**Tracked disinfection fogging robot**

**Who needs it**
- City health and civil-protection departments disinfect stations, halls and streets. They buy by tender.
- Crews with hand-held foggers stand in their own fog. They want a radio-driven tracked machine that lays fog while they stay clear.

**Work**
- A dry fog that hangs in the air, from at least 15 litres of disinfectant an hour, for at least 20 minutes per fill.
- Payload 16 kg, with at least 10 litres of disinfectant.
- At least 0.8 m/s. It climbs 20° ramps, stops and holds on them, and turns on the spot.
- It mounts 80 mm kerbs.
- Two hours of lane work per charge.
- Driven from 50 m away.

**Limits**
- It rides in a goods lift with a car 1,400 mm deep and passes 700 mm doorways.
- At most 900 mm high, so that the driver sees over it.
- At most 125 kg filled, for the vans' ramps.
- 48 V, to suit the depots' chargers; 1,100 W rated electric power. Depots also stock petrol.

**Conditions and safety**
- Rain, hosing down, disinfectant splashes, 0 to 40 °C.
- An emergency stop to ISO 13850, in reach from behind. Loss of radio stops the machine.
- A dead machine can be towed.

**Volume and cost**
- 120 a year.
- Works cost at most €7,000, as tenders go to the lowest compliant bid.
- At most €20,000 of tooling.

**The maker**
- A builder of municipal and spraying machines with machining, sheet-metal, welding, coating and assembly shops. Regular suppliers offer castings, forgings, moulded and printed plastics, rubber, springs, electronics and standard drives.

## Design

## What a round asks of the machine

I budget 84 kg dry. The pieces as sized add up to an estimated 94 kg, so with 16 kg of payload I calculate with 110 kg, or 1,079 N. Kerb jolts count as 3 g.

- **20° ramp:** 1,079 × (sin 20° + 0.1 cos 20°) = 470 N of pull.
- **Turning on the spot:** with friction 0.7 and 652 mm of track on the ground, the turning moment is 0.7 × 1,079 × 0.652 / 4 = 123 Nm. Over the 500 mm gauge that is 246 N a side, plus rolling drag.
- **Fog:** evaporating 15 litres of water an hour takes 15 × 2.6 MJ / 3,600 s = 10.8 kW, ten times the electric rating.

## The main choices

| Question | Chosen | Rejected, and why |
|---|---|---|
| Source of fog | Petrol pulse burners | Electric heat: 10.8 kW against 1.1 kW. A cold-mist blower needs about 1 kW, which leaves nothing for driving |
| Number of burners | Two of 10 kW | At 10 kW, one evaporates less than 14 litres an hour |
| Feeding solution | Burner pressure on the tank | A pump adds wetted moving parts and electric load |
| Solution tank | On a tray behind the hull | Above the fogger: 706 + 330 = 1,036 mm high |
| Drives | Right-angle reducers, motors fore and aft | In line, housing, motor and brake take 33 + 118 + 32 = 183 mm a side before any gearbox; the hull is 330 mm inside |
| Hull | Aluminium, 5 mm sides | 2.5 mm steel is 45% heavier per area and about 38% as stiff in bending |
| Wheels | Turned nylon | Four sizes need four moulds, which would take most of the tooling money |

## Two burners in one barrel

Both resonators, 22 mm tubes, run into one 55 mm barrel. Each burner is held at its intake only. From there to the nozzle is 650 mm, which grows 650 × 17e-6 × 540 K = 6 mm. The nozzles therefore pass through 20 mm holes, and an S of hose takes up the movement. The jacket and the barrel tube each slide at one end.

An 0.8 mm nozzle sees 0.3 bar less 0.04 bar of lift: 0.75 × 0.50 mm² × 7.2 m/s = 2.7 ml/s, or 9.8 litres an hour. That takes 7.1 of a burner's 10 kW. Each burner has its own pressure switch and solution valve, so a flame-out stops its liquid.

The tank has two round lobes. At the 0.4 bar relief pressure their 5 mm wall carries 0.04 × 83 / 5 = 0.7 MPa. The flatter web and ends are weaker: a flat end as wide as a lobe bends with 0.75 × 0.04 × (83 / 5)² = 8 MPa. Its creep at 40 °C has to be worked out, and the tank needs a pressure test. A normally open valve vents the tank when the fogger is off.

## Turning the sprockets

One sprocket turn moves the track 478 mm, an effective radius of 76 mm. The ramp needs 18 Nm a side and turning about 23 Nm. A 1.6 Nm motor through 25:1 at 85% gives 34 Nm, with 65 Nm at peak; the reducer is rated 90 Nm. At 120 rpm the speed is 0.96 m/s. The 2 Nm brake holds about 50 Nm at the sprocket, against 14 Nm on the ramp.

A stone in the track can press the tension spring home, to 750 + 7 × 187 = 2,060 N. With peak pull the sprocket then carries up to 854 + 2,060 = 2,900 N, 70 mm outside the outer bearing. The 25 mm shaft bends with 2,900 × 70 / 1,534 = 132 MPa. The two 6205 bearings have centres only 35 mm apart, so for that moment the outer one carries 2,900 × 105 / 35 = 8.7 kN, above its static rating of 7.8 kN. Housing and shaft must grow until the centres are 50 mm apart, for 2,900 × 120 / 50 = 7.0 kN. At rated pull and normal tension the outer bearing, as now spaced, carries 3.6 kN, and (14 / 3.6)³ million turns is about 8,000 hours.

Six screws tie the sprocket to its hub. With them out it turns free, so the machine can be towed with its brakes shut.

## Keeping the tracks down and on

Each side has two trailing arms with rocking bogies. Fixed rollers would pass every bump under them straight into the fogger. A spring of 13 N/mm, pressed 20 mm, acts at 80 mm against the bogie's 100 mm: about 210 N an arm, 840 N in all. The front wheels and rear idlers carry the rest unsprung. An arm gives 29 mm of lift and 8 mm of droop.

Two nuts on a sprung rod set the idler. It goes 15 mm back for tension and 30 mm forward, so that an endless track can be lifted over it.

## What the pieces are made of

| Pieces | Material | Process, and what it asks |
|---|---|---|
| Hull, covers | Aluminium 5052 | Laser, bent, welded; bosses faced after welding |
| Track and bogie plates | Aluminium 6061 | Laser; flat outlines |
| Bearing housings | Aluminium 6061 | Turned |
| Arms, yoke cheeks, stand, tray | Steel S235 | Laser, some bent or welded; coated |
| Axles, studs, rods, hubs | Steel C45 | Turned, with tapped ends |
| Drive shafts | 42CrMo4 | Turned, hardened under the seal, seats ground |
| Wheels, sprockets | PA6 | Turned; star teeth milled |
| Burner chambers, cones and pipes | Stainless 316 | Sawn, turned, bent, TIG-welded |
| Fogger case, vent hood, fuel cage, refuelling plate, guards | Stainless 304 | Laser, bent or rolled |
| Two tanks | HDPE | Rotomoulded; necks spin-welded |
| Air boxes, filter lids, shield | PA12 | Powder printed; no tool |

Tracks, motors, reducers, brakes, dampers, battery, carburettors, valves and taps are bought.

## Wires, hoses and the stop

The 48 V, 20 Ah pack feeds both motor drivers through a 70 A fuse and a contactor. A converter supplies 12 V. One stop contact drops the contactor and the valves; the other breaks the drivers' enable line, so a stuck contactor can't keep it moving. The button and aerial stand on a post beside the tank.

Two solution hoses and the air hose share one sleeve from tank to fogger. Petrol hoses stay outside the electric case. One plug disconnects the fogger's loom.

## Building and servicing it

1. Weld, face and coat the hull.
2. Bring the drives in through the front opening and screw them on from outside.
3. Bolt on the track frames, then front wheels and sprockets.
4. With the idlers forward, hang the tracks; add the outer plates and set the tension.
5. Fit battery and electronics through the deck opening, then close the covers.
6. Add stand, fogger, tray and tank.

Two screws free the tank clamp. The case lid slides off forward. Track tension is set from the side with the frame closed.

## Check against the brief

- **Fog rate:** 19.6 litres an hour calculated; to be tested, with the droplet size, which decides whether the fog is dry and hangs.
- **Time per fill:** 20 kW burns 2.25 litres of petrol an hour, so 1.1 litres lasts about 29 minutes; to be tested. Petrol runs out before the solution does.
- **Payload and tank:** mass and volume met, 16 kg allowed for, of which the full tanks use about 13 kg; about 12 litres of disinfectant against 10. The strength of tray and hull at 3 g has still to be calculated.
- **Speed:** met, 0.96 m/s against 0.8.
- **Ramp, hold and turning:** met by calculation; grip to be tested.
- **Kerb:** the belly is 100 mm up and the track's front is raked; to be tested.
- **Two hours:** 960 Wh against about 230 W on the flat, and less with much turning; to be tested.
- **Radio range and stop on lost signal:** to be tested.
- **Lift and door:** met, 1,302 mm long against 1,400 and 620 mm wide against 700.
- **Height:** met, 777 mm against 900.
- **Filled mass:** met, at an estimated 110 kg against 125. My own dry budget is missed by 10 kg; the pieces must lose that, or the budget be reset.
- **48 V and 1,100 W:** 48 V met; 1,100 W rests on a limit set in the drivers. Two 500 W motors and about 76 W for the rest would leave 24 W for all losses, and the battery would give more, as 500 W is their shaft power. Each driver is therefore set to draw at most 9 A steadily. From a full battery at 54.6 V that is 2 × 9 × 54.6 = 983 W, and with 84 W for the rest and its converter's loss, 1,067 W. That leaves room for an error of only 0.3 A a driver, so the limit's accuracy must be measured, and the setting lowered if need be. Turning at full speed takes 2 × 23 × 12.6 / 0.85 = 680 W of shaft power; at 48 V the drivers draw up to 864 W, which is enough if they and the motors reach 79% together.
- **Rain, hosing, splashes and temperature:** the hull has gaskets, seals and sealed fittings, but the fogger's case needs vents and drains, which a hose jet can enter. A hood that is open only below therefore covers the vents, and the electric units behind them and the two valves on the fuel cage are jet-proof (IP65), which may cost more and make the case warmer; to be tested.
- **Emergency stop:** in reach from behind, but its top is 580 mm up and ISO 13850 recommends at least 600, so the post must grow by 20 mm or more. The circuit's performance level is still to be calculated; the rest of the standard to be tested.
- **Towing:** met, after removing twelve screws.
- **Works cost and tooling:** not costed. Before release, all pieces need prices at 120 a year, against €7,000, and the moulds, the two tanks' among them, against €20,000. Turned wheels, flat sheet and bought drives serve both.

Still open are the closely spaced drive bearings, which a stone in the track can overload, the unsprung front wheels, and petrol carried close to hot burners, whose temperature needs a test. With half the weight on one front wheel at 3 g, its 15 mm stud bends with 1,619 × 39 / 330 = 191 MPa at a sharp shoulder, which needs a radius and a fatigue sum. As a fill of petrol lasts only about 29 minutes, crews will be tempted to top up beside hot metal, which can light the vapour. A plate below the filler therefore allows refuelling only with the burners off and cold. It can't enforce that: the filler needs a lock that opens only when they are cold, which isn't in the model yet. Walls as low as the rest of the fuel cage would end 32 mm below the filler's rim; the two toward the burners rise to 726 mm, 14 mm above it, to shield the burners from spilt petrol and the fuel tank from their heat. The barrel has no pan drive: fog is aimed by turning the whole machine.

design.py (build123d, millimetres) builds the pieces and their assembly, and ends with product, the parts list, where each made piece names the folder of its shop programs. Its other words: bodies: what moves as one, the first standing still; joins: how the copies of a body hold; joints: a tree, each at 0 in the pose drawn; stops: copies that meet at the end of a range; loops: pins that close a linkage; couples: gears, screws, belts and cables; rolls: how it runs on the floor; springs: their two ends; cables: drawn only; order: each copy with the way it comes from, and how far; show: about six seconds of the product at work; along: threaded on before the wire is fixed; carries: the load of its use; yearly: how many are made in a year; spec: the ratings, loads, sizes and flows of such a product; drives: what moves each axis; tools: tool points with their payload. Part 1 of 5:

FILE: design.py
"""Tracked disinfection fogging robot: x to its right, y forward along the barrel, z up."""

import math
from contextlib import contextmanager
from functools import cache

from build123d import *


SIDES = (-1, 1)
CLEAR = {3: 3.4, 4: 4.5, 5: 5.5, 6: 6.6, 8: 9, 10: 11, 12: 12.5}  # holes for screws
PITCH = {3: 0.5, 4: 0.7, 5: 0.8, 6: 1, 8: 1.25, 10: 1.5, 12: 1.75}
CLOSE = {6: 6.4, 8: 8.4}  # holes that also locate
CLINCH = {4: (5.4, 7.9, 2), 5: (6.4, 8.7, 2), 6: (8.7, 11, 4), 8: (10.5, 12.7, 5.5)}  # shank, body, height
RIVET_NUT = {5: (7, 10, 1, 16), 8: (11, 16, 1.5, 21)}  # hole, head, its height, depth as set
G18_D, G18_PITCH = 9.728, 0.907  # pipe thread G1/8
LEAD = 0.5  # lead-in chamfer
PLAY = 0.3  # end play of pivots
SQUEEZE, FOAM_SQUEEZE = 0.8, 2 / 3  # fitted thickness of rubber sheet and of foam
HOSE_D, HOSE_TURN, BARB_D, BARB_L = 7, 24, 5, 15  # all hoses are 4 x 7

# Hull: outer faces in side view, as (y, z)
HULL_HALF, WALL_T, TOP_T, BELLY_T, HULL_BEND = 170, 5, 3, 3, 3
HULL_IN = HULL_HALF - WALL_T
DECK_Z, BELLY_Z, NOSE_Y, TAIL_Y = 397, 100, 465, -335
TOP_LINE = [(NOSE_Y, 250), (402, 296), (402, 319), (80, DECK_Z), (-190, DECK_Z), (TAIL_Y, 297)]
BELLY_LINE = [(TAIL_Y, 215), (-230, BELLY_Z), (400, BELLY_Z), (NOSE_Y, 165)]
FRONT, DECK, REAR = 2, 3, 4  # the stretches of TOP_LINE that carry a cover
COVER_T, COVER_W, COVER_GAP, COVER_RIM, COVER_EDGE, COVER_PITCH = 3, 330, 5, 22, 8, 110
GASKET_T = RIVET_NUT[5][2] / FOAM_SQUEEZE  # a cover is screwed down on the rivet nuts' heads
COVER_TOP = RIVET_NUT[5][2] + COVER_T
TOW_EYES_AT, TOW_EYE_D, TOW_HOLE_D = [(NOSE_Y + 18, 207), (TAIL_Y - 18, 240)], 40, 20  # to tow, lift and lash it
GLAND_AT = (40, 35)  # on the deck
DISPLAY_AT, DISPLAY_SIZE, DISPLAY_EARS = (-92, -42), (80, 26), 90  # on the rear panel
BUTTON_AT = (-25, -42)
SWITCH_AT, SOCKET_AT, STOP_GLAND_AT, BREATHER_AT = (115, -25), (70, 30), (115, 30), (20, 35)
CONTROL_FUSE_AT, CHARGE_FUSE_AT = (35, -25), (70, -25)

# Tracks, and the wheels in them as (y, z). Widths count from the middle of a track.
GAUGE, TRACK_W, TRACK_LINKS, BELT_T = 500, 120, 39, 12
CLEAT_H, CLEAT_L, CLEAT_W, PAD_L, PAD_W, CLEAT_PHASE = 10, 8, 114, 22, 30, 33
LUG_H, LUG_W, LUG_ROOT, LUG_TIP = 16, 26, 30, 14
TRACK_T = BELT_T + CLEAT_H
SPROCKET_D, CARRIER_D, IDLER_D, FRONT_D, ROAD_D = 140, 64, 156, 130, 88
SPROCKET_AT, CARRIER_AT = (400, 200), (-24, 294)
IDLER_AT, FRONT_AT = (-342, TRACK_T + IDLER_D / 2), (310, TRACK_T + FRONT_D / 2)
WHEEL_W, IDLER_W, ROAD_W, DISH = 90, 78, 62, 6
GROOVE_W, GROOVE_DEEP, WHEEL_HUB_D = 30, 18, 54
FRONT_DISH_D, CARRIER_DISH_D, SPROCKET_DISH_D = 104, 46, 114
IDLER_HOLES, IDLER_HOLE_D, IDLER_HOLE_R = 6, 24, 46
WHEEL_BEARING, DRIVE_BEARING = (15, 35, 11), (25, 52, 15)  # 6202 and 6205
AXLE_D, AXLE_COLLAR_D, RING_L, SPACER_BORE, WHEEL_BORE = 14.98, 20, 2, 15.5, 22
TOLERANCE_RING = (37, 10)  # outside and width; it still grips bearing and wheel when the nylon is wet and warm
NYLON_FLOAT = 0.3  # a seat is so much deeper than its bearing, so that the nylon can swell between the bearings
HUB_CAP_D, HUB_CAP_H, HUB_CAP_R = 62, 10, 24

# Track frames
FRAME_HALF, INNER_T, OUTER_T = 49, 8, 4
OUTER_LINE = [(310, 252), (10, 282), (-98, 260), (-190, 223), (-369, 120), (-363, 80), (-332, 48), (-288, 42), (-164, 118), (250, 124), (304, 155)]
INNER_LINE = [(338, 255), (-24, 315), (-170, 255), (-280, 195), (-280, 95), (-240, 95), (-155, 140), (200, 140), (288, 62), (338, 62)]
INNER_WINDOWS = [((-95, 190), 70, 36, 0), ((70, 190), 60, 50, 0), ((215, 215), 70, 44, -20)]  # middle, length, width, slope
SIGHT_SLOT = ((60, 159), 34, 5, 20)  # middle, length, width, slope
SPACERS_AT, SPACER_D, TOMMY_D = [(120, 210), (5, 246)], 15.96, 4
MOUNTS_AT, BOSS_D = [(275, 215), (235, 140), (12, 165), (-70, 258), (-200, 215)], 30
WHEEL_MOUNT_AT = (FRONT_AT[0], 123)  # a sixth boss, behind the unsprung front wheel
BOSS_L = GAUGE / 2 - FRAME_HALF - INNER_T - HULL_HALF
WHEEL_FOOT, DAMPER_FOOT, STUD_FOOT_L, STUD_THREAD_L = (36, 32), (28, 24), 7, 21  # a stud's foot: diameter, and across its flats

# Suspension: trailing arms with bogies. Places count from an arm's pivot.
PIVOTS_AT, ARM_DROP, ARM_LIFT = [(170, 170), (-44, 170)], 5, 15
BOGIE_PIN, BOGIE_BASE, BOGIE_ROCK = (-100, -78), 92, (-24, 8)
AXLE_DROP = PIVOTS_AT[0][1] + BOGIE_PIN[1] - TRACK_T - ROAD_D / 2
DAMPER_PIN, DAMPER_TOP = (-80, -35), (-80, 77)
BOGIE_T, CHEEK_T, BUSH_FLANGE = 4, 4, 1
BOGIE_IN = ROAD_W / 2 + RING_L
CHEEK_IN = BOGIE_IN + BOGIE_T + BUSH_FLANGE + PLAY
ARM_TUBE_D, ARM_BUSH, BOGIE_BUSH = 25, (16, 18, 12, 24), (12, 14, 6, 20)  # bore, outside, length, flange
ARM_TUBE_L = 2 * (FRAME_HALF - BUSH_FLANGE - PLAY)
EYE_D, EYE_BORE, EYE_W, DAMPER_PIN_D = 18, 10, 12, 14
DAMPER_D, DAMPER_BODY_L, SEAT_D, SPRING_START, SEAT_BACK = 22, 62, 34, 20, 15
SPRING_D, SPRING_WIRE, SPRING_COILS, SPRING_FREE = 32, 4, 9, 97  # 13 N/mm: as drawn, the four carry 845 N
DAMPER_L = math.dist(DAMPER_PIN, DAMPER_TOP)
DAMPER_SHUT, DAMPER_OPEN = ((Vector(DAMPER_PIN).rotate(Axis.Z, angle) - Vector(DAMPER_TOP)).length for angle in (-ARM_LIFT, ARM_DROP))
SPRING_L = DAMPER_L - SEAT_BACK - SPRING_START

# Tensioner
GUIDES_AT = [(-187 - 35 * k, 157 - 21 * k) for k in range(3)]
TENSION_RANGE = (-15, 30)  # back takes up 29 of the track's length; forward frees 57, and the lugs need 44 to pass the idler
GUIDE_D, GUIDE_FLATS, GUIDE_FLANGE, GUIDE_PLAY = 16, 12, (20, 3), 0.4
YOKE_T, YOKE_PLAY, SUNK_D = 5, 0.5, 13.5
YOKE_IN = FRAME_HALF - YOKE_PLAY - YOKE_T
JACK_Z, BRIDGE_Y, BRIDGE_SIZE, BRIDGE_Z, BRIDGE_SCREWS = 181, -266, (16, 32), 175, 18
JACK_D, JACK_TAIL, JACK_COLLAR, JACK_RELIEF, JACK_NOSE = 12, 23, (25, 4), (9.4, 4), (11, 9)  # the nose: diameter, and across its flats
JACK_NUT_D, JACK_NUT_H, JACK_NUT_HOLES, JACK_NUT_DEEP = 34, 8, 14, 5
RECOIL_SPRING, RECOIL_RANGE = (12.5, 25, 40), (-3, 7)  # bore, outside, fitted length; 750 N as drawn, and 13 of the track's length to give
BLOCK_T, BLOCK_BAR, BLOCK_TONGUE, BLOCK_SCREWS_Z = 12, (188, 228), (32, 14), (196, 220)
COLLAR_Y = BRIDGE_Y + 2 * JACK_NUT_H + TENSION_RANGE[1]
BLOCK_Y = COLLAR_Y + JACK_COLLAR[1] + RECOIL_SPRING[2]
JACK_FROM, JACK_TO = BRIDGE_Y - JACK_TAIL, BLOCK_Y + BLOCK_T - RECOIL_RANGE[0]

# Track drive, by distance from the robot's middle
TEETH, TOOTH_PLAY, STAR_ROOT_R, STAR_ROOT_FILLET = 9, 1.5, 50, 6.5
HUB_D, HUB_FLANGE_D, HUB_FLANGE_T, HUB_END, HUB_BOLT_R, HUB_BOLTS = 40, 70, 9, 12, 28, 6
DISC_FLOOR = WHEEL_W / 2 - DISH
SHAFT_D, SHAFT_COLLAR_D, SHAFT_FROM, SHAFT_TO = 25, 30, 60, GAUGE / 2 + HUB_END
KEY_W, KEY_H, KEY_L, KEY_DEEP, HUB_KEY_DEEP, KEYS_AT = 8, 7, 50, 4, 3.3, (93, 232)  # DIN 6885
HOUSING_D, HOUSING_L, NOSE_D, NOSE_L, HOUSING_BOLT_R = 100, 33, 64, 33, 42
HOUSING_FROM = HULL_IN - HOUSING_L
BEARINGS_AT, LIP_D, LIP_L = (138, 173), 42, 2.5
SEAL = (25, 40, 7)
HOUSING_GASKET_T = 0.5
HOUSING_FACE = HULL_IN - HOUSING_GASKET_T * SQUEEZE
REDUCER_SIZE, REDUCER_L, REDUCER_BOLTS, REDUCER_NECK, RATIO = 90, 76, 60, 62, 25
MOTOR_X = HOUSING_FROM - REDUCER_L / 2
MOTOR_D, MOTOR_L, MOTOR_FLANGE, MOTOR_BOLTS, MOTOR_SHAFT_D = 80, 118, 86, 70, 14
BRAKE_D, BRAKE_L, BRAKE_BOLT_R = 76, 32, 33

# Battery and electrics; places count from the battery's middle
BATTERY_SIZE, BATTERY_Y, PAD_T = (260, 160, 115), -55, 6
CRADLE_T, STRAP_T, BATTERY_STRAP_W, BATTERY_STRAP_X, STRAP_FOOT = 2, 2, 30, 100, 22
BATTERY_Z = BELLY_Z + BELLY_T + CRADLE_T
STRAP_TOP = BATTERY_Z + BATTERY_SIZE[2] + PAD_T * FOAM_SQUEEZE + STRAP_T
BATTERY_BOLTS = [(s * BATTERY_STRAP_X, k * (BATTERY_SIZE[1] / 2 + 15)) for s in SIDES for k in SIDES]
STANDOFF_D, STANDOFF_L, STANDOFFS_Y = 7.1, 16, (6, -54)
PLATE_SIZE, PLATE_T = (280, 210), 4
PLATE_Z = STRAP_TOP - STRAP_T + STANDOFF_L
# Units on the plate: places, size, half distance of the two screws
DRIVER = ([(-72, 64), (72, 64)], (118, 76, 34), 53)
CONVERTER = ([(-15, -66)], (70, 46, 22), 30)
CONTACTOR = ([(-98, -24)], (66, 40, 58), 27)
FUSE = ([(-98, -76)], (72, 24, 26), 30)
RECEIVER = ([(-15, -20)], (62, 28, 15), 26)
PRECHARGE = ([(-15, 10)], (70, 22, 28), 30)
BOARD_AT, BOARD_SIZE, BOARD_T, BOARD_EDGE, BOARD_LIFT = (82, -46), (110, 90), 1.6, 4.5, 8
BOARD_PLUGS = {"supply": (-40, -26), "stop": (-28, -26), "coil": (-15, -26), "precharge": (-5, -26), "fogger": (24, -26), "receiver": (-48, 14),
               "left driver": (-36, 38), "right driver": (-20, 38), "enable": (-6, 38), "contact": (5, 38), "start": (16, 38)}
BATTERY_SOCKETS, BATTERY_SOCKET_Z = (-50, 20), 85  # load and charge

# Stand
STAND_Y, STAND_Z, STAND_T, STAND_BASE = 15, DECK_Z + COVER_TOP + RIVET_NUT[8][2], 4, (296, 114)
STAND_BOLTS = [(s * 134, k * 45) for s in SIDES for k in (-1, 0, 1)]
BASE_SLOT, BASE_HOLE_D, BASE_HOLES = (140, 36), 16, [(k * 32, 42) for k in (-1, 0, 1)]
POST_IN, POST_T, POST_W, POST_FOOT_W, POST_FLARE, POST_TOP = 99, 5, 54, 78, 60, 598
LUG_PLATE, CLAMP_BOLT_X, CLAMP_BOLT_Y = (30, 100), 117, 38
HOOP_IN, HOOP_T, HOOP_CORNER = 97, 2.5, 34
MOUNT_X, MOUNT_SIZE, MOUNT_T = -57, (38, 124), 3
MOUNT_SCREWS = [(MOUNT_X + i * 9, STAND_Y + k * 48) for i in SIDES for k in SIDES]

# Tray and solution tank
TRAY_HALF, TRAY_BACK, TRAY_Z, TRAY_H, TRAY_T, BRACKET_T = 180, -522, 272, 52, 2, 3
TRAY_FRONT = TAIL_Y - BRACKET_T
TRAY_BOLTS, GUSSET_X, BRACKET_Z = [(s * 140, z) for s in SIDES for z in (232, 256)], 124, 220
KEY_NOTCH = (14, 12)  # in the front wall, behind each of the rear panel's lower screws
STOP_AT, STOP_Z, STOP_BOX, STOP_SCREWS = (216, -326), 488, (68, 68, 53), [(27, -20), (-27, 20)]  # beside the tank, in sight and reach from behind
STOP_POST, STOP_PLATE, AERIAL_AT, AERIAL_L = (25, 2), (74, 108), (232, -274), 90
TANK_Y, TANK_Z, TANK_H, TANK_WALL = -430, TRAY_Z + TRAY_T, 330, 5
LOBE_X, LOBE_D, WEB_W, TANK_R = 90, 166, 70, 12
LEDGE_H, LEDGE_HALF, LEDGE_Y, SADDLE_HALF = 298, 118, -22, 30
NECK_AT, NECK_D, NECK_PITCH, NECK_H, CAP_D, CAP_H = (89, 26), 54, 5, 23, 64, 24  # canister thread DIN 51
NECK_RELIEF, SPIN_FLANGE, PORT_HOLE_D, PORT_THREAD = 6, 1.5, 20, 20  # spin-welded necks and ports
TANK_PORTS = [(-92, -48), (-64, -48), (70, -48)]  # left lance, air, right lance
CLAMP_W, CLAMP_T, CLAMP_BACK, CLAMP_DROP, PRONG_W, CLAMP_PAD_T = 100, 3, -507, 90, 20, 15
CLAMP_TOP = TANK_Z + TANK_H + CLAMP_PAD_T * FOAM_SQUEEZE + CLAMP_T
CLAMP_POST_W, CLAMP_FLANGE, CLAMP_SCREW_X, TRAY_PAD = 90, 21, 22, (40, 28, 10)
CLAMP_SCREWS = [(s * CLAMP_SCREW_X, TRAY_Z + 42) for s in SIDES]
HOOK_SCREWS = [(s * CLAMP_SCREW_X, TRAY_FRONT - CLAMP_FLANGE + 9) for s in SIDES]

# Fogger: case
CASE_LEFT, CASE_RIGHT, CASE_BACK, CASE_FRONT, CASE_Z, CASE_TOP, CASE_T, LID_T = -92, -34, -130, 124, 488, 706, 1.2, 1
SADDLE_TOP = CASE_Z - MOUNT_T
LID_LIP, LID_SCREWS = 14, [(CASE_LEFT + 7, y) for y in (-76, 88)]
FEED_X, FEED_LOW_Z, FEED_START = -62, 588, 85
CASE_BUTTONS = [(-76, 686), (-74, 560)]
HOOD_AT, HOOD_SIZE = (-64, 490), (48, 12, 55)  # over the case's vents
GROMMET_X, GROMMETS_Z, LOOM_AT, LEAD_HOLE_AT = -49.5, (520, 570), (-64, -90), (-64, -70)
# The plate that carries the case's units and shields them from the burners, in side view
UNIT_PLATE_AT, UNIT_PLATE, UNIT_PLATE_T, UNIT_LIFT = (9, 597), (210, 202), 4, 10
UNIT_PLATE_SCREWS = [(-86, 506), (-86, 688), (104, 688), (104, 574)]
UNIT_X = CASE_RIGHT - UNIT_LIFT - UNIT_PLATE_T
# The fogger's units: places, size, and the end and height of each hose tail
PORT_H, UNIT_EAR, UNIT_FOOT_T = UNIT_X - FEED_X, 10, 3
VALVE = ([(-45, 575), (-45, 530)], (32, 22, 38), [(1, PORT_H), (-1, PORT_H)])
PRESSURE = ([(-45, 670), (-45, 621)], (36, 28, 38), [(1, PORT_H), (1, 28)])
IGNITION = ([(66, 528)], (72, 44, 30), [])
AIR_PUMP = ([(74, 622)], (76, 30, 38), [(1, 30)])
PETROL_VALVE = ([(-220, 603)], *VALVE[1:])  # these two stand in the open air, on the fuel cage
VENT_VALVE = ([(-165, 603)], (24, 20, 30), [(-1, PORT_H)])
# Fogger: barrel
BARREL_X, BARREL_Z, BULKHEAD_T, BULKHEAD_ARM = 32, 642, 4, (-56, 90)
BULKHEAD_SCREWS = [(-46, BARREL_Z + k * 34) for k in SIDES]
SHROUD_D, GUARD_D, GUARD_T, JACKET_D, TUBE_D, TUBE_T, SLEEVE_D, SLEEVE_T = 128, 76, 0.8, 114, 55, 1, 58, 1
JACKET_GAP, JACKET_SEAT_T, JACKET_SEAT_BORE = 3, 6, 100  # the jacket ends so far from each bulkhead
SHROUD_L, JACKET_L = CASE_FRONT - CASE_BACK - 0.4, CASE_FRONT - CASE_BACK - 2 * JACKET_GAP
SHELL_PLAY = 0.6  # of a rolled shell on its seat, across
SHROUD_SLOTS, GUARD_SLOTS, VENT_SIZE = (24, 7, 30), (16, 16, 30), (20, 5.5)  # round, along, pitch
TAB_W, TAB_L, TAB_SCREW, TAB_ANGLES = 12, 20, 9, (0, 120, 240)
GUARD_RING_L, GUARD_RING_STEP, RING_SCREW = 16, 4, 6
GUARD_FROM, GUARD_TO, TUBE_TO, MOUTH_Y = CASE_FRONT + BULKHEAD_T + GUARD_RING_L - 2 * RING_SCREW, 655, 680, 780
SLEEVE_FROM = GUARD_TO - GUARD_RING_L + GUARD_RING_STEP
# Fogger: burners
CHAMBER_X, CHAMBER_D, CHAMBER_L, BURNER_T, CONE_L, CONE_SOCKET = 27, 50, 76, 1.5, 46, 4
PIPE_D, PIPE_Z, PIPE_BEND, PIPE_BEND_R, PIPE_LEAD, PIPE_TO = 22, 13, 24, 44, 34, 700
INTAKE_X, INTAKE_SIZE, INTAKE_L, INTAKE_BORE, SPIGOT_D, SPIGOT_L, END_CAP_T = 35, 25, 44, 14, 20, 10, 2
CHAMBER_FROM = CASE_BACK + SPIGOT_L
PIPE_FROM = CHAMBER_FROM + CHAMBER_L + CONE_L - CONE_SOCKET
FLANGE_T, CARB_BOLT_X, CARB_L, CARB_GASKET_T, VALVE_PLATE_T, DIAPHRAGM_D = 8, 21, 36, 1, 4, 28
FLANGE_Y = CASE_BACK - INTAKE_L
CARB_Y = FLANGE_Y - FLANGE_T - CARB_GASKET_T * SQUEEZE
VALVE_Y = CARB_Y - CARB_L - CARB_GASKET_T * SQUEEZE
AIR_BOX_Y = VALVE_Y - VALVE_PLATE_T
INJECT_Y, NOZZLE_NECK, NOZZLE_HEX, NOZZLE_HEAD = 520, 20, 14, 12
ORIFICE = 0.8  # 10 to 12 litres an hour, which takes 8 of a burner's 10 kW
INJECT_BLOCK, SKID_SIZE, BURNER_GAP = (8, 20, 18), (3, 20, 22), 1  # thickness, length, reach from the barrel's axis
PIPE_GROWTH = 6  # hot, a pipe is so much longer at its nozzle
NOZZLE_X = BARREL_X - PIPE_D / 2 - INJECT_BLOCK[0]
# Fogger: solution pipes and taps
FEED_D, FEED_WALL, FEED_BEND_R, FEED_SLOPE, TAPS_Y, TAP_L, SOCKET_L, UNION_L = 8, 1.5, 16, 16, (395, 420), 46, 9, 15
FEEDS_Z = (BARREL_Z + PIPE_Z, FEED_LOW_Z)
UNION_X = NOZZLE_X - NOZZLE_NECK - NOZZLE_HEAD
# Fogger: air boxes and their shield, from the carburettor's axis
DUCT_SIZE, DUCT_LOW, PRINT_T, FILTER_Z, FILTER_SIZE, FILTER_LID_H = (32, 30), 19, 2.5, 82, (50, 46, 17.5), 6
LID_TAB = (14, 7, 3)  # the thumb tab on a filter's lid
SHIELD_LINE = [(0, -24), (54, -24), (59, 4), (70, 18), (70, 80), (11, 80), (11, 38), (0, 38)]  # right half
SHIELD_DEEP, SHIELD_GAP, SHIELD_SCREW_Z = 22, 10, 64
# Fogger: fuel tank in its cage
CAGE_LEFT, CAGE_RIGHT, CAGE_BACK, CAGE_Z, CAGE_H, CAGE_T, CAGE_R = -135, -75, -264, 500, 180, 1, 10
SPILL_H = 226  # of the two walls toward the burners: above the filler, below the petrol hoses
REFUEL_PLATE, REFUEL_PLATE_Z = (46, 20, 0.8), 668
CAGE_SCREWS = [(-68.5, z) for z in (545, 660)]
STAY_X, STAY_T, STAY_H, FUEL_PAD_T = -83, 12, 12, 3
STAY_CASE_SCREWS, STAY_CAGE_SCREWS = ([(STAY_X, y) for y in ys] for ys in ((-104, -120), (-160, -232)))
FUEL_SIZE, FUEL_WALL, FUEL_NECK_Y, FUEL_PORTS_Y = (56, 130, 187), 3, -22, (12, 40)  # pick-up and return
FUEL_NECK, FUEL_PITCH, FUEL_CAP = (32, 21), 4, (42, 21)  # bottle thread GL 32, DIN 168
# Fogger: the starting pump, which is also its handle
PUMP_X, PUMP_Z, PUMP_D, PUMP_WALL, PUMP_HALF, PUMP_THREAD = -62, 757, 32, 2, 132, 12
PUMP_CAP_D, PUMP_CAP_L, PUMP_POST_T, PUMP_POST_W, PUMP_SCREW_X = 38, 26, 12, 30, 10
PUMP_POST_Y = PUMP_HALF - PUMP_THREAD - PUMP_POST_T / 2
ROD_D, PISTON_L, GRIP_D, GRIP_L, ROD_NUT_H = 8, 16, 22, 48, 4


# Sketches and features that several pieces share


def polar(r, angle):
    return r * math.cos(math.radians(angle)), r * math.sin(math.radians(angle))


def at(point, way=(0, 0, 1), across=None):
    return Plane(tuple(point), x_dir=across, z_dir=tuple(way)).location


def half_section(*corners):
    """Half the section of a round piece about Z, through (r, z) or (r, z, chamfer)."""
    points = []
    for before, here, after in zip(corners[-1:] + corners[:-1], corners, corners[1:] + corners[:1]):
        p = Vector(here[:2])
        points += [p + (Vector(q[:2]) - p).normalized() * here[2] for q in (before, after)] if len(here) > 2 else [p]
    with BuildSketch(Plane.XZ) as section:
        Polygon(*points)
    return section.sketch


def tube_section(bore, d, low, high, edge=0):
    """Half the section of a plain ring, with chamfered ends if edge is given."""
    broken = (edge,) if edge else ()
    return half_section((bore / 2, low, *broken), (d / 2, low, *broken), (d / 2, high, *broken), (bore / 2, high, *broken))


def bent(plane, line, t, r):
    """Section of a sheet t thick that lies to the left of a line, bent with the inside radius r."""
    points = [Vector(p) for p in line]
    lefts = [Vector(a.Y - b.Y, b.X - a.X).normalized() for a, b in zip(points, points[1:])]
    pairs = list(zip(lefts[:1] + lefts, lefts + lefts[-1:]))
    others = [p + (m + n) * t / (1 + m.dot(n)) for p, (m, n) in zip(points, pairs)]
    with BuildSketch(plane) as section:
        Polygon(*points, *others[::-1])
        for p, q, (m, n) in list(zip(points, others, pairs))[1:-1]:
            outer, inner = (p, q) if m.cross(n).Z > 0 else (q, p)
            fillet(section.vertices().sort_by_distance(outer)[0], r + t)
            fillet(section.vertices().sort_by_distance(inner)[0], r)
    return section.sketch


def belt_path(wheels, more=0):
    """The closed line round circles (x, y, r), listed counter-clockwise, each grown by more."""
    following = wheels[1:] + wheels[:1]
    leaves = [math.degrees(math.atan2(b[1] - a[1], b[0] - a[0]) - math.acos((a[2] - b[2]) / math.dist(a[:2], b[:2]))) for a, b in zip(wheels, following)]
    rim = lambda wheel, angle: Vector(wheel[:2]) + Vector(polar(wheel[2] + more, angle))
    with BuildLine() as path:
        for wheel, next_wheel, on, off in zip(wheels, following, leaves[-1:] + leaves, leaves):
            ThreePointArc(rim(wheel, on), rim(wheel, on + (off - on) % 360 / 2), rim(wheel, off))
            Line(rim(wheel, off), rim(next_wheel, off))
    return path.wire()


def link_face(*circles):
    return Face(belt_path(list(circles)))


def drilled(d, depth, point=True):
    """Half the section of a hole that goes down from z = 0, with the drill's point."""
    return half_section((0, 0), (d / 2, 0), (d / 2, -depth), (0, -depth - 0.3 * d * point))


@cache
def tapped(d, depth, pitch=None):
    """A blind tapped hole, down from z = 0: the thread, its run-out and the drill's point."""
    pitch = pitch or PITCH[d]
    core, floor = round(d - pitch, 1) / 2, depth + 3 * pitch
    with BuildPart() as hole:
        revolve(half_section((0, 0), (d / 2, 0), (d / 2, -depth), (core, -depth), (core, -floor), (0, -floor - 0.6 * core)))
    return hole.part


def beyond_flats(across, low, high):
    """What is milled off a round piece about Z to leave two flats."""
    with BuildPart() as waste:
        with Locations([(s * across, 0, low) for s in SIDES]):
            Box(across, 2 * across, high - low, align=LOW)
    return waste.part


def both_ends(length, x=0):
    """The two end faces of a piece that lies along Z about its middle."""
    return [at((x, 0, s * length / 2), (0, 0, s)) for s in SIDES]


def stretch(k):
    """The plane of the k-th stretch of the hull's top, y toward the nose, and its length."""
    a, b = Vector(0, *TOP_LINE[k]), Vector(0, *TOP_LINE[k + 1])
    return Plane((a + b) / 2, x_dir=(1, 0, 0), z_dir=(b - a).cross(Vector(1, 0, 0))), (b - a).length


def on_cover(k, spot, height=COVER_TOP):
    """A place on a cover, by its distance to the right and toward the tail."""
    return stretch(k)[0].location * Pos(spot[0], -spot[1], height)


def cover_size(k):
    return COVER_W, stretch(k)[1] - 2 * COVER_GAP


def cover_screws(k):
    """Evenly round the rim, COVER_PITCH apart at most."""
    wide, long = (size - 2 * COVER_EDGE for size in cover_size(k))
    m, n = (math.ceil(size / COVER_PITCH) for size in (wide, long))
    return [(wide * (i / m - 0.5), long * (j / n - 0.5)) for i in range(m + 1) for j in range(n + 1) if i in (0, m) or j in (0, n)]


def square(size, middle=(0, 0)):
    return [(middle[0] + i * size / 2, middle[1] + j * size / 2) for i in SIDES for j in SIDES]


def moved_by(point, by):
    return point[0] + by[0], point[1] + by[1]


def ears(unit):
    """The two screws of one of the fogger's units, from its middle."""
    return [(0, s * (unit[1][1] + UNIT_EAR) / 2) for s in SIDES]


LOW = (Align.CENTER, Align.CENTER, Align.MIN)
HIGH = (Align.CENTER, Align.CENTER, Align.MAX)
DECK_MIDDLE = (TOP_LINE[DECK][0] + TOP_LINE[DECK + 1][0]) / 2
HOUSING_BOLTS = [polar(HOUSING_BOLT_R, 60 * k) for k in range(6)]
HUB_BOLT_SPOTS = [polar(HUB_BOLT_R, 30 + 360 / HUB_BOLTS * k) for k in range(HUB_BOLTS)]
HUB_CAP_SCREWS = [polar(HUB_CAP_R, 20 + 90 * k) for k in range(4)]
BOARD_SCREWS = [(i * (BOARD_SIZE[0] / 2 - BOARD_EDGE), j * (BOARD_SIZE[1] / 2 - BOARD_EDGE)) for i in SIDES for j in SIDES]
PLATE_SCREWS = [(s * BATTERY_STRAP_X, y) for s in SIDES for y in STANDOFFS_Y]
UNIT_SPOTS = [(x + s * half, y) for spots, size, half in (DRIVER, CONVERTER, CONTACTOR, FUSE, RECEIVER, PRECHARGE) for x, y in spots for s in SIDES]
CASE_UNIT_SCREWS = [moved_by(spot, ear) for unit in (VALVE, PRESSURE, IGNITION, AIR_PUMP) for spot in unit[0] for ear in ears(unit)]
CAGE_STUDS = [moved_by(spot, ear[::-1]) for unit in (PETROL_VALVE, VENT_VALVE) for spot in unit[0] for ear in ears(unit)]
BOSSES_AT = [*MOUNTS_AT, WHEEL_MOUNT_AT]
BLOCK_SCREWS = [(BLOCK_Y + BLOCK_T / 2, z) for z in BLOCK_SCREWS_Z]
BRAKE_BOLTS = [polar(BRAKE_BOLT_R, a) for a in (90, 210, 330)]
TRACK_WHEELS = [(*spot, d / 2) for spot, d in ((SPROCKET_AT, SPROCKET_D), (CARRIER_AT, CARRIER_D), (IDLER_AT, IDLER_D), (FRONT_AT, FRONT_D))]


# Hull


@cache
def make_hull_side():
    with BuildPart() as side:
        with BuildSketch() as outline:
            Polygon(*TOP_LINE, *BELLY_LINE)
            for corner in (*TOP_LINE[1:-1], *BELLY_LINE):
                fillet(outline.vertices().sort_by_distance(corner)[0], HULL_BEND + TOP_T)
            for y, z in TOW_EYES_AT:
                SlotCenterPoint((y - math.copysign(TOW_EYE_D / 2, y), z), (y, z), TOW_EYE_D)
            with Locations(TOW_EYES_AT):
                Circle(TOW_HOLE_D / 2, mode=Mode.SUBTRACT)
            with Locations(SPROCKET_AT):
                Circle(NOSE_D / 2 + 0.15, mode=Mode.SUBTRACT)
                with Locations(HOUSING_BOLTS):
                    Circle(CLEAR[6] / 2, mode=Mode.SUBTRACT)
            with Locations(BOSSES_AT):
                Circle(8.1, mode=Mode.SUBTRACT)  # locates a boss
        extrude(amount=WALL_T / 2, both=True)
    return side.part


@cache
def make_hull_belly():
    under = lambda end, next_point: (end[0], end[1] - TOP_T * abs(end[0] - next_point[0]) / math.dist(end, next_point) - 0.1)
    line = [under(TOP_LINE[-1], TOP_LINE[-2]), *BELLY_LINE, under(TOP_LINE[0], TOP_LINE[1])]
    with BuildPart() as belly:
        extrude(bent(Plane.YZ, line, BELLY_T, HULL_BEND), amount=HULL_IN, both=True)
        with Locations([(x, BATTERY_Y + y, BELLY_Z + BELLY_T) for x, y in BATTERY_BOLTS]):
            Hole(6 / 2, BELLY_T)  # flush clinch studs M6
        with Locations([at((x, TAIL_Y, z), (0, -1, 0)) for x, z in TRAY_BOLTS]):
            Hole(CLINCH[8][0] / 2, BELLY_T)
    return belly.part


@cache
def make_hull_top():
    with BuildPart() as top:
        extrude(bent(Plane.YZ, TOP_LINE, TOP_T, HULL_BEND), amount=HULL_IN, both=True)
        for k in (FRONT, DECK, REAR):
            with BuildSketch(stretch(k)[0]):
                RectangleRounded(*(size - 2 * COVER_RIM for size in cover_size(k)), 5)
                with Locations(cover_screws(k)):
                    Circle(RIVET_NUT[5][0] / 2)
            extrude(amount=-TOP_T, mode=Mode.SUBTRACT)
    return top.part


@cache
def make_hull_boss(to_face=0):
    """A side's six bosses are faced to one plane after welding."""
    top = BOSS_L + to_face
    with BuildPart() as boss:
        revolve(half_section((0, -WALL_T - 2), (8, -WALL_T - 2, LEAD), (8, 0), (BOSS_D / 2, 0), (BOSS_D / 2, top), (0, top)))
        with Locations((0, 0, BOSS_L)):
            add(tapped(10, 20), mode=Mode.SUBTRACT)  # blind, so that the hull stays tight
    return boss.part


def cover_outline(k, hole=CLEAR[5]):
    with BuildSketch() as outline:
        RectangleRounded(*cover_size(k), 6)
        with Locations(cover_screws(k)):
            Circle(hole / 2, mode=Mode.SUBTRACT)
    return outline.sketch


def gasket(k):
    with BuildPart() as frame:
        extrude(cover_outline(k, RIVET_NUT[5][1] + 0.6), amount=GASKET_T)
        with BuildSketch():
            RectangleRounded(*(size - 2 * COVER_RIM for size in cover_size(k)), 5)
        extrude(amount=GASKET_T, mode=Mode.SUBTRACT)
    return frame.part


def make_front_gasket():
    return gasket(FRONT)


def make_deck_gasket():
    return gasket(DECK)


def make_rear_gasket():
    return gasket(REAR)


def make_front_cover():
    with BuildPart() as cover:
        extrude(cover_outline(FRONT), amount=COVER_T)
    return cover.part


def make_deck():
    with BuildPart() as deck:
        extrude(cover_outline(DECK), amount=COVER_T)
        with Locations([(x, y - DECK_MIDDLE) for x, y in STAND_BOLTS]):
            Hole(RIVET_NUT[8][0] / 2, COVER_T)
        with Locations((GLAND_AT[0], -GLAND_AT[1])):
            Hole(20.2 / 2, COVER_T)  # cable gland M20
    return deck.part


def make_rear_panel():
    with BuildPart() as panel:
        extrude(cover_outline(REAR), amount=COVER_T)
        with BuildSketch():
            with Locations((DISPLAY_AT[0], -DISPLAY_AT[1])):
                RectangleRounded(DISPLAY_SIZE[0] - 4, DISPLAY_SIZE[1] - 2, 1.5)
                with GridLocations(DISPLAY_EARS, 0, 2, 1):
                    Circle(3 / 2)  # M3
            for (x, y), d in ((SWITCH_AT, 22.3), (STOP_GLAND_AT, 20.2), (SOCKET_AT, 16.2), (CONTROL_FUSE_AT, 16.2), (CHARGE_FUSE_AT, 16.2), (BREATHER_AT, 12.2), (BUTTON_AT, 12.2)):
                with Locations((x, -y)):
                    Circle(d / 2)
        extrude(amount=COVER_T, mode=Mode.SUBTRACT)
    return panel.part


# Track frames and suspension: X runs forward, Y up, Z across the robot


def frame_holes():
    """For the screws that tie the two plates together, and those of the yoke's guides."""
    with BuildSketch() as holes:
        with Locations(*PIVOTS_AT, *SPACERS_AT, *GUIDES_AT):
            Circle(CLOSE[8] / 2)
        with Locations(BLOCK_SCREWS):
            Circle(CLOSE[6] / 2)
    return holes.sketch


@cache
def make_outer_plate():
    middle, length, width, slope = SIGHT_SLOT
    with BuildPart() as plate:
        with BuildSketch() as outline:
            Polygon(*OUTER_LINE)
            fillet(outline.vertices(), 12)
            with Locations(CARRIER_AT):
                Circle(CARRIER_D / 2 + 3, mode=Mode.SUBTRACT)
            with Locations(middle):
                SlotOverall(length, width, slope, mode=Mode.SUBTRACT)
            add(frame_holes(), mode=Mode.SUBTRACT)
        extrude(amount=OUTER_T / 2, both=True)
    return plate.part


@cache
def make_inner_plate():
    with BuildPart() as plate:
        with BuildSketch() as outline:
            Polygon(*INNER_LINE)
            fillet(outline.vertices(), 15)
            for middle, *size in INNER_WINDOWS:
                with Locations(middle):
                    SlotOverall(*size, mode=Mode.SUBTRACT)
            with Locations(BOSSES_AT):
                Circle(CLEAR[10] / 2, mode=Mode.SUBTRACT)
            with Locations(FRONT_AT, CARRIER_AT, *[moved_by(p, DAMPER_TOP) for p in PIVOTS_AT]):
                Circle(CLEAR[12] / 2, mode=Mode.SUBTRACT)
            add(frame_holes(), mode=Mode.SUBTRACT)
        extrude(amount=INNER_T / 2, both=True)
    return plate.part


def cross_pin(d, length, thread, depth):
    """A pin with a tapped hole in each end."""
    with BuildPart() as pin:
        Cylinder(d / 2, length)
        chamfer(pin.edges().filter_by(GeomType.CIRCLE), LEAD)
        with Locations(both_ends(length)):
            add(tapped(thread, depth), mode=Mode.SUBTRACT)
    return pin.part


@cache
def make_plate_spacer():
    with BuildPart() as spacer:
        add(cross_pin(SPACER_D, 2 * FRAME_HALF, 8, 15))
        with Locations(Rot(90, 0, 0)):
            Hole(TOMMY_D / 2, SPACER_D)  # a pin in it holds the spacer while its screw is tightened
    return spacer.part


@cache
def make_bogie_pin():
    return cross_pin(BOGIE_BUSH[0] - 0.04, 2 * CHEEK_IN, 8, 15)


def collared_pin(d, collar_d, collar_l, half, thread):
    with BuildPart() as pin:
        revolve(half_section((0, -half), (collar_d / 2, -half, 0.3), (collar_d / 2, collar_l - half, 0.3), (d / 2, collar_l - half), (d / 2, half, LEAD), (0, half)))
        with Locations(both_ends(2 * half)):
            add(tapped(thread, 17), mode=Mode.SUBTRACT)
    return pin.part


@cache
def make_road_axle():
    return collared_pin(AXLE_D, AXLE_COLLAR_D, RING_L, BOGIE_IN, 8)


@cache
def make_idler_axle():
    return collared_pin(AXLE_D, AXLE_COLLAR_D, YOKE_IN - IDLER_W / 2, YOKE_IN, 6)


@cache
def make_damper_pin():
    return collared_pin(EYE_BORE - 0.05, DAMPER_PIN_D, CHEEK_IN - EYE_W / 2 - PLAY, CHEEK_IN, 6)


@cache
def make_axle_ring():
    with BuildPart() as ring:
        revolve(tube_section(SPACER_BORE, AXLE_COLLAR_D, 0, RING_L))
    return ring.part


@cache
def make_idler_ring():
    with BuildPart() as ring:
        revolve(tube_section(SPACER_BORE, AXLE_COLLAR_D, 0, YOKE_IN - IDLER_W / 2))
    return ring.part


def bearing_spacer(face):
    """It lies between the inner rings, so that the axle's screws don't load the balls."""
    with BuildPart() as spacer:
        revolve(tube_section(SPACER_BORE, AXLE_COLLAR_D, WHEEL_BEARING[2] - face, face - WHEEL_BEARING[2]))
    return spacer.part


@cache
def make_short_bearing_spacer():
    return bearing_spacer(ROAD_W / 2)


@cache
def make_long_bearing_spacer():
    return bearing_spacer(DISC_FLOOR)


@cache
def make_damper_sleeve():
    with BuildPart() as sleeve:
        revolve(tube_section(EYE_BORE + 0.1, DAMPER_PIN_D, EYE_W / 2 + PLAY, CHEEK_IN))
    return sleeve.part


def stud(foot_size, neck_d, d, seat_from, end, thread):
    """A stud that a nut M12 holds on the inner plate; z counts from the middle of the track."""
    (foot_d, flats), foot, neck_from, tip = foot_size, -FRAME_HALF, STUD_FOOT_L - FRAME_HALF, -FRAME_HALF - STUD_THREAD_L
    with BuildPart() as piece:
        revolve(half_section((0, tip), (6, tip, 1.2), (6, foot), (foot_d / 2, foot, LEAD), (foot_d / 2, neck_from, LEAD), (neck_d / 2, neck_from), (neck_d / 2, seat_from, 0.3), (d / 2, seat_from), (d / 2, end, LEAD), (0, end)))
        add(beyond_flats(flats, foot, neck_from), mode=Mode.SUBTRACT)
        with Locations((0, 0, end)):
            add(tapped(thread, 16), mode=Mode.SUBTRACT)
    return piece.part


@cache
def make_wheel_stud():
    return stud(WHEEL_FOOT, AXLE_COLLAR_D, AXLE_D, -DISC_FLOOR, DISC_FLOOR, 8)


@cache
def make_damper_stud():
    return stud(DAMPER_FOOT, 16, EYE_BORE - 0.05, -EYE_W / 2 - PLAY, EYE_W / 2 + PLAY, 6)


def twin_wheel(d, width, dish_d=0):
    """A spool that straddles the track's lugs, with a seat for a bearing in each face."""
    seat_d, seat_l = TOLERANCE_RING[0], WHEEL_BEARING[2] + NYLON_FLOAT
    face = width / 2 - (DISH if dish_d else 0)
    dish = [(dish_d / 2 - 3, face), (dish_d / 2, width / 2)] if dish_d else []
    upper = [(WHEEL_BORE / 2, face - seat_l - 1.5), (15, face - seat_l - 1.5), (15, face - seat_l), (seat_d / 2, face - seat_l), (seat_d / 2, face, LEAD), *dish,
             (d / 2, width / 2, 2), (d / 2, GROOVE_W / 2), (min(d / 2 - GROOVE_DEEP, WHEEL_HUB_D / 2), GROOVE_W / 2)]
    with BuildPart() as wheel:
        revolve(half_section(*upper, *[(r, -z, *edge) for r, z, *edge in upper[::-1]]))
    return wheel.part


@cache
def make_road_wheel():
    return twin_wheel(ROAD_D, ROAD_W)


@cache
def make_carrier_roller():
    return twin_wheel(CARRIER_D, WHEEL_W, CARRIER_DISH_D)


@cache
def make_front_wheel():
    with BuildPart() as wheel:
        add(twin_wheel(FRONT_D, WHEEL_W, FRONT_DISH_D))
        with Locations([(*spot, DISC_FLOOR) for spot in HUB_CAP_SCREWS]):
            add(tapped(5, 13), mode=Mode.SUBTRACT)
    return wheel.part


@cache
def make_idler():
    with BuildPart() as wheel:
        add(twin_wheel(IDLER_D, IDLER_W))
        with PolarLocations(IDLER_HOLE_R, IDLER_HOLES):
            Hole(IDLER_HOLE_D / 2, IDLER_W)
    return wheel.part


@cache
def make_hub_cap():
    with BuildPart() as cap:
        revolve(half_section((16, 0), (HUB_CAP_D / 2, 0), (HUB_CAP_D / 2, HUB_CAP_H, 1.5), (0, HUB_CAP_H), (0, HUB_CAP_H - 2), (16, HUB_CAP_H - 2)))
        with Locations(HUB_CAP_SCREWS):
            Hole(CLEAR[5] / 2, HUB_CAP_H)
    return cap.part


@cache
def make_arm_cheek():
    with BuildPart() as cheek:
        with BuildSketch():
            add(link_face((0, 0, 20), (*DAMPER_PIN, 11), (*BOGIE_PIN, 14)))
            Circle(ARM_TUBE_D / 2 + 0.1, mode=Mode.SUBTRACT)
            with Locations(BOGIE_PIN):
                Circle(CLOSE[8] / 2, mode=Mode.SUBTRACT)
            with Locations(DAMPER_PIN):
                Circle(CLOSE[6] / 2, mode=Mode.SUBTRACT)
        extrude(amount=CHEEK_T / 2, both=True)
    return cheek.part


@cache
def make_arm_tube():
    with BuildPart() as tube:
        revolve(tube_section(ARM_BUSH[1], ARM_TUBE_D, -ARM_TUBE_L / 2, ARM_TUBE_L / 2, LEAD))
    return tube.part


@cache
def make_bogie_plate():
    """Its curved slot runs round the damper's pin and ends the bogie's rocking."""
    pin = Vector(DAMPER_PIN) - Vector(BOGIE_PIN)
    low, high = (pin.rotate(Axis.Z, angle) for angle in (BOGIE_ROCK[0] + 0.3, BOGIE_ROCK[1] - 0.3))
    axles = [(s * BOGIE_BASE / 2, -AXLE_DROP) for s in SIDES]
    with BuildPart() as plate:
        with BuildSketch():
            add(link_face((*axles[0], 14), (*axles[1], 14), (low.X, low.Y, 15), (high.X, high.Y, 15)))
            SlotArc(Edge.make_three_point_arc(low, (low + high).normalized() * pin.length, high), DAMPER_PIN_D + 0.5, mode=Mode.SUBTRACT)
            Circle(BOGIE_BUSH[1] / 2, mode=Mode.SUBTRACT)
            with Locations(axles):
                Circle(CLOSE[8] / 2, mode=Mode.SUBTRACT)
        extrude(amount=BOGIE_T / 2, both=True)
    return plate.part


@cache
def make_suspension_spring():
    with BuildPart() as spring:
        revolve(tube_section(SPRING_D - 2 * SPRING_WIRE, SPRING_D, 0, SPRING_L))
    return spring.part


BRIDGE_SPOTS = [(BRIDGE_Y - BRIDGE_SIZE[0] / 2, BRIDGE_Z + s * BRIDGE_SCREWS / 2) for s in SIDES]


def yoke_cheek(side):
    """The idler's cheek that lies toward +Z or -Z, countersunk on that face."""
    back, forward = TENSION_RANGE
    slot_end = lambda k, travel: (GUIDES_AT[k][0] - travel, GUIDES_AT[k][1])
    with BuildPart() as cheek:
        with BuildSketch() as outline:
            add(link_face((*IDLER_AT, 16), (*slot_end(2, back), 18), (*slot_end(0, back), 16), (*slot_end(0, forward), 16)))
            add(link_face((*IDLER_AT, 15), (BRIDGE_SPOTS[1][0], GUIDES_AT[1][1], 9), (*BRIDGE_SPOTS[1], 9)))
            fillet(outline.vertices().sort_by_distance((BRIDGE_Y, GUIDES_AT[0][1]))[0], 8)
            with Locations([slot_end(k, (back + forward) / 2) for k in range(len(GUIDES_AT))]):
                RectangleRounded(forward - back + GUIDE_D, GUIDE_FLATS + GUIDE_PLAY, 2, mode=Mode.SUBTRACT)
        extrude(amount=YOKE_T / 2, both=True)
        with Locations([at((*spot, side * YOKE_T / 2), (0, 0, side)) for spot in (IDLER_AT, *BRIDGE_SPOTS)]):
            CounterSinkHole(CLEAR[6] / 2, SUNK_D / 2, YOKE_T, 90)
    return cheek.part


@cache
def make_left_yoke_cheek():
    return yoke_cheek(-1)


@cache
def make_right_yoke_cheek():
    return yoke_cheek(1)


@cache
def make_yoke_bridge():
    with BuildPart() as bridge:
        Box(*BRIDGE_SIZE, 2 * YOKE_IN)
        with Locations(at((0, JACK_Z - BRIDGE_Z, 0), (1, 0, 0))):
            Hole(13 / 2, BRIDGE_SIZE[0])
        with Locations([Pos(0, s * BRIDGE_SCREWS / 2) * end for s in SIDES for end in both_ends(2 * YOKE_IN)]):
            add(tapped(6, 17), mode=Mode.SUBTRACT)
    return bridge.part


@cache
def make_tension_block():
    """It lies across the frame and ties the plates' tails together; its tongue takes the recoil spring. Y is up, from the rod's axis."""
    (low, high), (wide, drop), (nose_d, flats) = (z - JACK_Z for z in BLOCK_BAR), BLOCK_TONGUE, JACK_NOSE
    half = [(wide / 2, -drop), (wide / 2, low), (FRAME_HALF, low), (FRAME_HALF, high)]
    with BuildSketch() as seat:
        Circle((nose_d + GUIDE_PLAY) / 2)
        Rectangle(flats + GUIDE_PLAY, JACK_D, mode=Mode.INTERSECT)
    with BuildPart() as block:
        with BuildSketch() as outline:
            Polygon(*half, *[(-x, y) for x, y in half[::-1]])
            fillet([v for v in outline.vertices() if abs(v.X) < wide], 6)
            add(seat.sketch, mode=Mode.SUBTRACT)
        extrude(amount=BLOCK_T)
        with Locations([at((s * FRAME_HALF, z - JACK_Z, BLOCK_T / 2), (s, 0, 0)) for s in SIDES for z in BLOCK_SCREWS_Z]):
            add(tapped(6, 14), mode=Mode.SUBTRACT)
    return block.part


NOSE_FROM = BLOCK_Y - RECOIL_RANGE[1]


@cache
def make_tension_rod():
    """Z runs forward. M12 behind the collar; the nose slides in the block, and its shoulder ends the recoil."""
    r, (collar_d, collar_l), (relief_d, relief_l), (nose_d, flats) = JACK_D / 2, JACK_COLLAR, JACK_RELIEF, JACK_NOSE
    with BuildPart() as rod:
        revolve(half_section((0, JACK_FROM), (r, JACK_FROM, 1.2), (r, COLLAR_Y - relief_l), (relief_d / 2, COLLAR_Y - relief_l), (relief_d / 2, COLLAR_Y), (collar_d / 2, COLLAR_Y, LEAD),
                             (collar_d / 2, COLLAR_Y + collar_l, LEAD), (r, COLLAR_Y + collar_l), (r, NOSE_FROM), (nose_d / 2, NOSE_FROM), (nose_d / 2, JACK_TO, LEAD), (0, JACK_TO)))
        add(beyond_flats(flats, NOSE_FROM, JACK_TO), mode=Mode.SUBTRACT)
        with Locations((0, 0, JACK_TO)):
            add(tapped(6, 13), mode=Mode.SUBTRACT)
    return rod.part


JACK_NUT_ANGLES = [360 / JACK_NUT_HOLES * k for k in range(JACK_NUT_HOLES)]


@cache
def make_tension_nut():
    """A capstan nut M12. A pin turns it from hole to hole, through the gap between outer plate and track."""
    with BuildPart() as nut:
        revolve(tube_section(JACK_D, JACK_NUT_D, 0, JACK_NUT_H))
        chamfer(nut.edges().filter_by(GeomType.CIRCLE).group_by(SortBy.RADIUS)[-1], LEAD)
        with Locations([on_round(JACK_NUT_D, angle, JACK_NUT_H / 2) for angle in JACK_NUT_ANGLES]):
            add(revolve(drilled(TOMMY_D, JACK_NUT_DEEP), mode=Mode.PRIVATE), mode=Mode.SUBTRACT)
    return nut.part


GUIDE_L = FRAME_HALF - YOKE_IN + PLAY


@cache
def make_guide_bush():
    """Screwed fast to a plate, with its flats in a slot of the yoke. Its flange lies behind the cheek, and so ties plate and yoke together."""
    flange_d, flange_t = GUIDE_FLANGE
    with BuildPart() as bush:
        revolve(half_section((4, -flange_t), (flange_d / 2, -flange_t, 0.3), (flange_d / 2, 0, 0.3), (GUIDE_D / 2, 0), (GUIDE_D / 2, GUIDE_L, 0.3), (4, GUIDE_L)))  # M8
        add(beyond_flats(GUIDE_FLATS, 0, GUIDE_L), mode=Mode.SUBTRACT)
    return bush.part


def link_places():
    """Where each cleat and lug sits on the track's cords; Y points inward."""
    cords = belt_path(TRACK_WHEELS, BELT_T / 2)
    runs = [(k / TRACK_LINKS + CLEAT_PHASE / cords.length) % 1 for k in range(TRACK_LINKS)]
    return [Location(cords @ u, math.degrees(math.atan2((cords % u).Y, (cords % u).X))) for u in runs]


@cache
def make_track():
    back, inside, links = -BELT_T / 2 - CLEAT_H, BELT_T / 2, link_places()
    with BuildPart() as track:
        with BuildSketch():
            add(Face(belt_path(TRACK_WHEELS, BELT_T)))
            add(Face(belt_path(TRACK_WHEELS)), mode=Mode.SUBTRACT)
        extrude(amount=TRACK_W / 2, both=True)
        for length, width in ((CLEAT_L, CLEAT_W), (PAD_L, PAD_W)):
            with BuildSketch():
                with Locations(links):
                    Polygon((-length / 2, back), (length / 2, back), (length / 2 + 3, 0), (-length / 2 - 3, 0))
            extrude(amount=width / 2, both=True)
        with BuildSketch():
            with Locations(links):
                Polygon((-LUG_ROOT / 2, inside - 2), (LUG_ROOT / 2, inside - 2), (LUG_TIP / 2, inside + LUG_H), (-LUG_TIP / 2, inside + LUG_H))
        extrude(amount=LUG_W / 2, both=True)
        split(bisect_by=Plane.ZX.offset(-0.02))  # the ground presses the lowest pads flat
    return track.part

# Track drive: Z points outboard, keyways lie toward +X


def keyed_bore(d, key_w, key_deep):
    with BuildSketch() as bore:
        Circle(d / 2)
        Rectangle(d / 2 + key_deep, key_w, align=(Align.MIN, Align.CENTER))
    return bore.sketch


SEAT_GROUND_D = SHAFT_D + 0.01  # k5, for the bearings and the seal
SHAFT_SEATS = (HOUSING_FROM + 4, BEARINGS_AT[0] + DRIVE_BEARING[2]), (BEARINGS_AT[1], HULL_IN + NOSE_L)


@cache
def make_drive_shaft(to_grind=0):
    r, end_r = SEAT_GROUND_D / 2 + to_grind, SHAFT_D / 2 - 0.01
    (inner, collar_from), (collar_to, outer) = SHAFT_SEATS
    with BuildPart() as shaft:
        revolve(half_section((0, SHAFT_FROM), (end_r, SHAFT_FROM, 1), (end_r, inner - 1), (r, inner), (r, collar_from), (SHAFT_COLLAR_D / 2, collar_from, LEAD), (SHAFT_COLLAR_D / 2, collar_to, LEAD),
                             (r, collar_to), (r, outer), (end_r, outer + 1), (end_r, SHAFT_TO, 1.2), (0, SHAFT_TO)))
        with BuildSketch(Plane.YZ.offset(SHAFT_D / 2 - KEY_DEEP)):
            with Locations([(0, z) for z in KEYS_AT]):
                SlotOverall(KEY_L, KEY_W, 90)
        extrude(amount=KEY_H, mode=Mode.SUBTRACT)
        with Locations((0, 0, SHAFT_TO)):
            add(tapped(8, 18), mode=Mode.SUBTRACT)
    return shaft.part


CLIP_GROOVE = (BEARINGS_AT[0] - 2.15, BEARINGS_AT[0], 55)  # DIN 472, 52 x 2
SEAL_FROM = BEARINGS_AT[1] + DRIVE_BEARING[2] + LIP_L


@cache
def make_bearing_housing():
    seat, end, shoulder = DRIVE_BEARING[1] / 2, HULL_IN + NOSE_L, SEAL_FROM - LIP_L
    low, high, clip_d = CLIP_GROOVE
    with BuildPart() as housing:
        revolve(half_section((seat, HOUSING_FROM, LEAD), (HOUSING_D / 2, HOUSING_FROM, 1), (HOUSING_D / 2, HOUSING_FACE, LEAD), (NOSE_D / 2, HOUSING_FACE), (NOSE_D / 2, end, 1), (SEAL[1] / 2, end, LEAD),
                             (SEAL[1] / 2, SEAL_FROM), (SEAL[1] / 2 - 2, SEAL_FROM), (SEAL[1] / 2 - 2, shoulder + 1), (LIP_D / 2 + 1.5, shoulder + 1), (LIP_D / 2 + 1.5, shoulder), (seat, shoulder)))
        revolve(tube_section(DRIVE_BEARING[1] - 1, clip_d, low, high), mode=Mode.SUBTRACT)
        with Locations([(*spot, HOUSING_FACE) for spot in HOUSING_BOLTS], [at((*spot, HOUSING_FROM), (0, 0, -1)) for spot in square(REDUCER_BOLTS)]):
            add(tapped(6, 16), mode=Mode.SUBTRACT)
    return housing.part


@cache
def make_housing_gasket():
    with BuildPart() as seal:
        with BuildSketch():
            Circle(HOUSING_D / 2 - LEAD)
            Circle(NOSE_D / 2 + LEAD, mode=Mode.SUBTRACT)
            with Locations(HOUSING_BOLTS):
                Circle(CLEAR[6] / 2, mode=Mode.SUBTRACT)
        extrude(amount=HOUSING_GASKET_T)
    return seal.part


@cache
def make_sprocket_hub():
    """With the sprocket's six screws out, discs and star turn free on it, and a dead robot can be towed."""
    back = -DISC_FLOOR - HUB_FLANGE_T
    with BuildPart() as hub:
        revolve(half_section((SHAFT_D / 2, back, LEAD), (HUB_FLANGE_D / 2, back, LEAD), (HUB_FLANGE_D / 2, -DISC_FLOOR, LEAD), (HUB_D / 2 - 0.04, -DISC_FLOOR), (HUB_D / 2 - 0.04, HUB_END - 0.5, 1), (SHAFT_D / 2, HUB_END - 0.5, LEAD)))
        extrude(keyed_bore(SHAFT_D - 1, KEY_W, HUB_KEY_DEEP + 0.5), amount=-back, both=True, mode=Mode.SUBTRACT)
        with Locations(HUB_BOLT_SPOTS):
            Hole(6 / 2, -back)  # M6
    return hub.part


@cache
def make_sprocket_disc():
    with BuildPart() as disc:
        revolve(half_section((HUB_D / 2, GROOVE_W / 2, LEAD), (SPROCKET_D / 2, GROOVE_W / 2, 1), (SPROCKET_D / 2, WHEEL_W / 2, 2), (SPROCKET_DISH_D / 2, WHEEL_W / 2), (SPROCKET_DISH_D / 2 - 3, DISC_FLOOR), (HUB_D / 2, DISC_FLOOR, LEAD)))
        with Locations(HUB_BOLT_SPOTS):
            Hole(6.2 / 2, WHEEL_W)
    return disc.part


STAR_R = SPROCKET_D / 2 - 1
STAR_PHASE = next(math.degrees(math.atan2(d.Y, d.X)) for d in (link.position - Vector(SPROCKET_AT) for link in link_places()) if d.X > SPROCKET_D / 2) % (360 / TEETH)


def star_gap():
    """The room for one of the track's lugs."""
    flank = (LUG_ROOT - LUG_TIP) / 2 / (LUG_H + 2)
    half_gap = lambda r: LUG_TIP / 2 + TOOTH_PLAY + flank * (r - SPROCKET_D / 2 + LUG_H)
    with BuildSketch() as gap:
        Polygon(*[(r, s * half_gap(r)) for r, s in ((STAR_ROOT_R, -1), (STAR_R + 5, -1), (STAR_R + 5, 1), (STAR_ROOT_R, 1))])
        fillet(gap.vertices().group_by(Axis.X)[0], STAR_ROOT_FILLET)
    return gap.sketch


@cache
def make_sprocket_star():
    with BuildPart() as star:
        with BuildSketch():
            Circle(STAR_R)
            with PolarLocations(0, TEETH, STAR_PHASE):
                add(star_gap(), mode=Mode.SUBTRACT)
            Circle(HUB_D / 2, mode=Mode.SUBTRACT)
            with Locations(HUB_BOLT_SPOTS):
                Circle(6.2 / 2, mode=Mode.SUBTRACT)
        extrude(amount=GROOVE_W / 2, both=True)
    return star.part


SPROCKET_CAP_T = 4.5
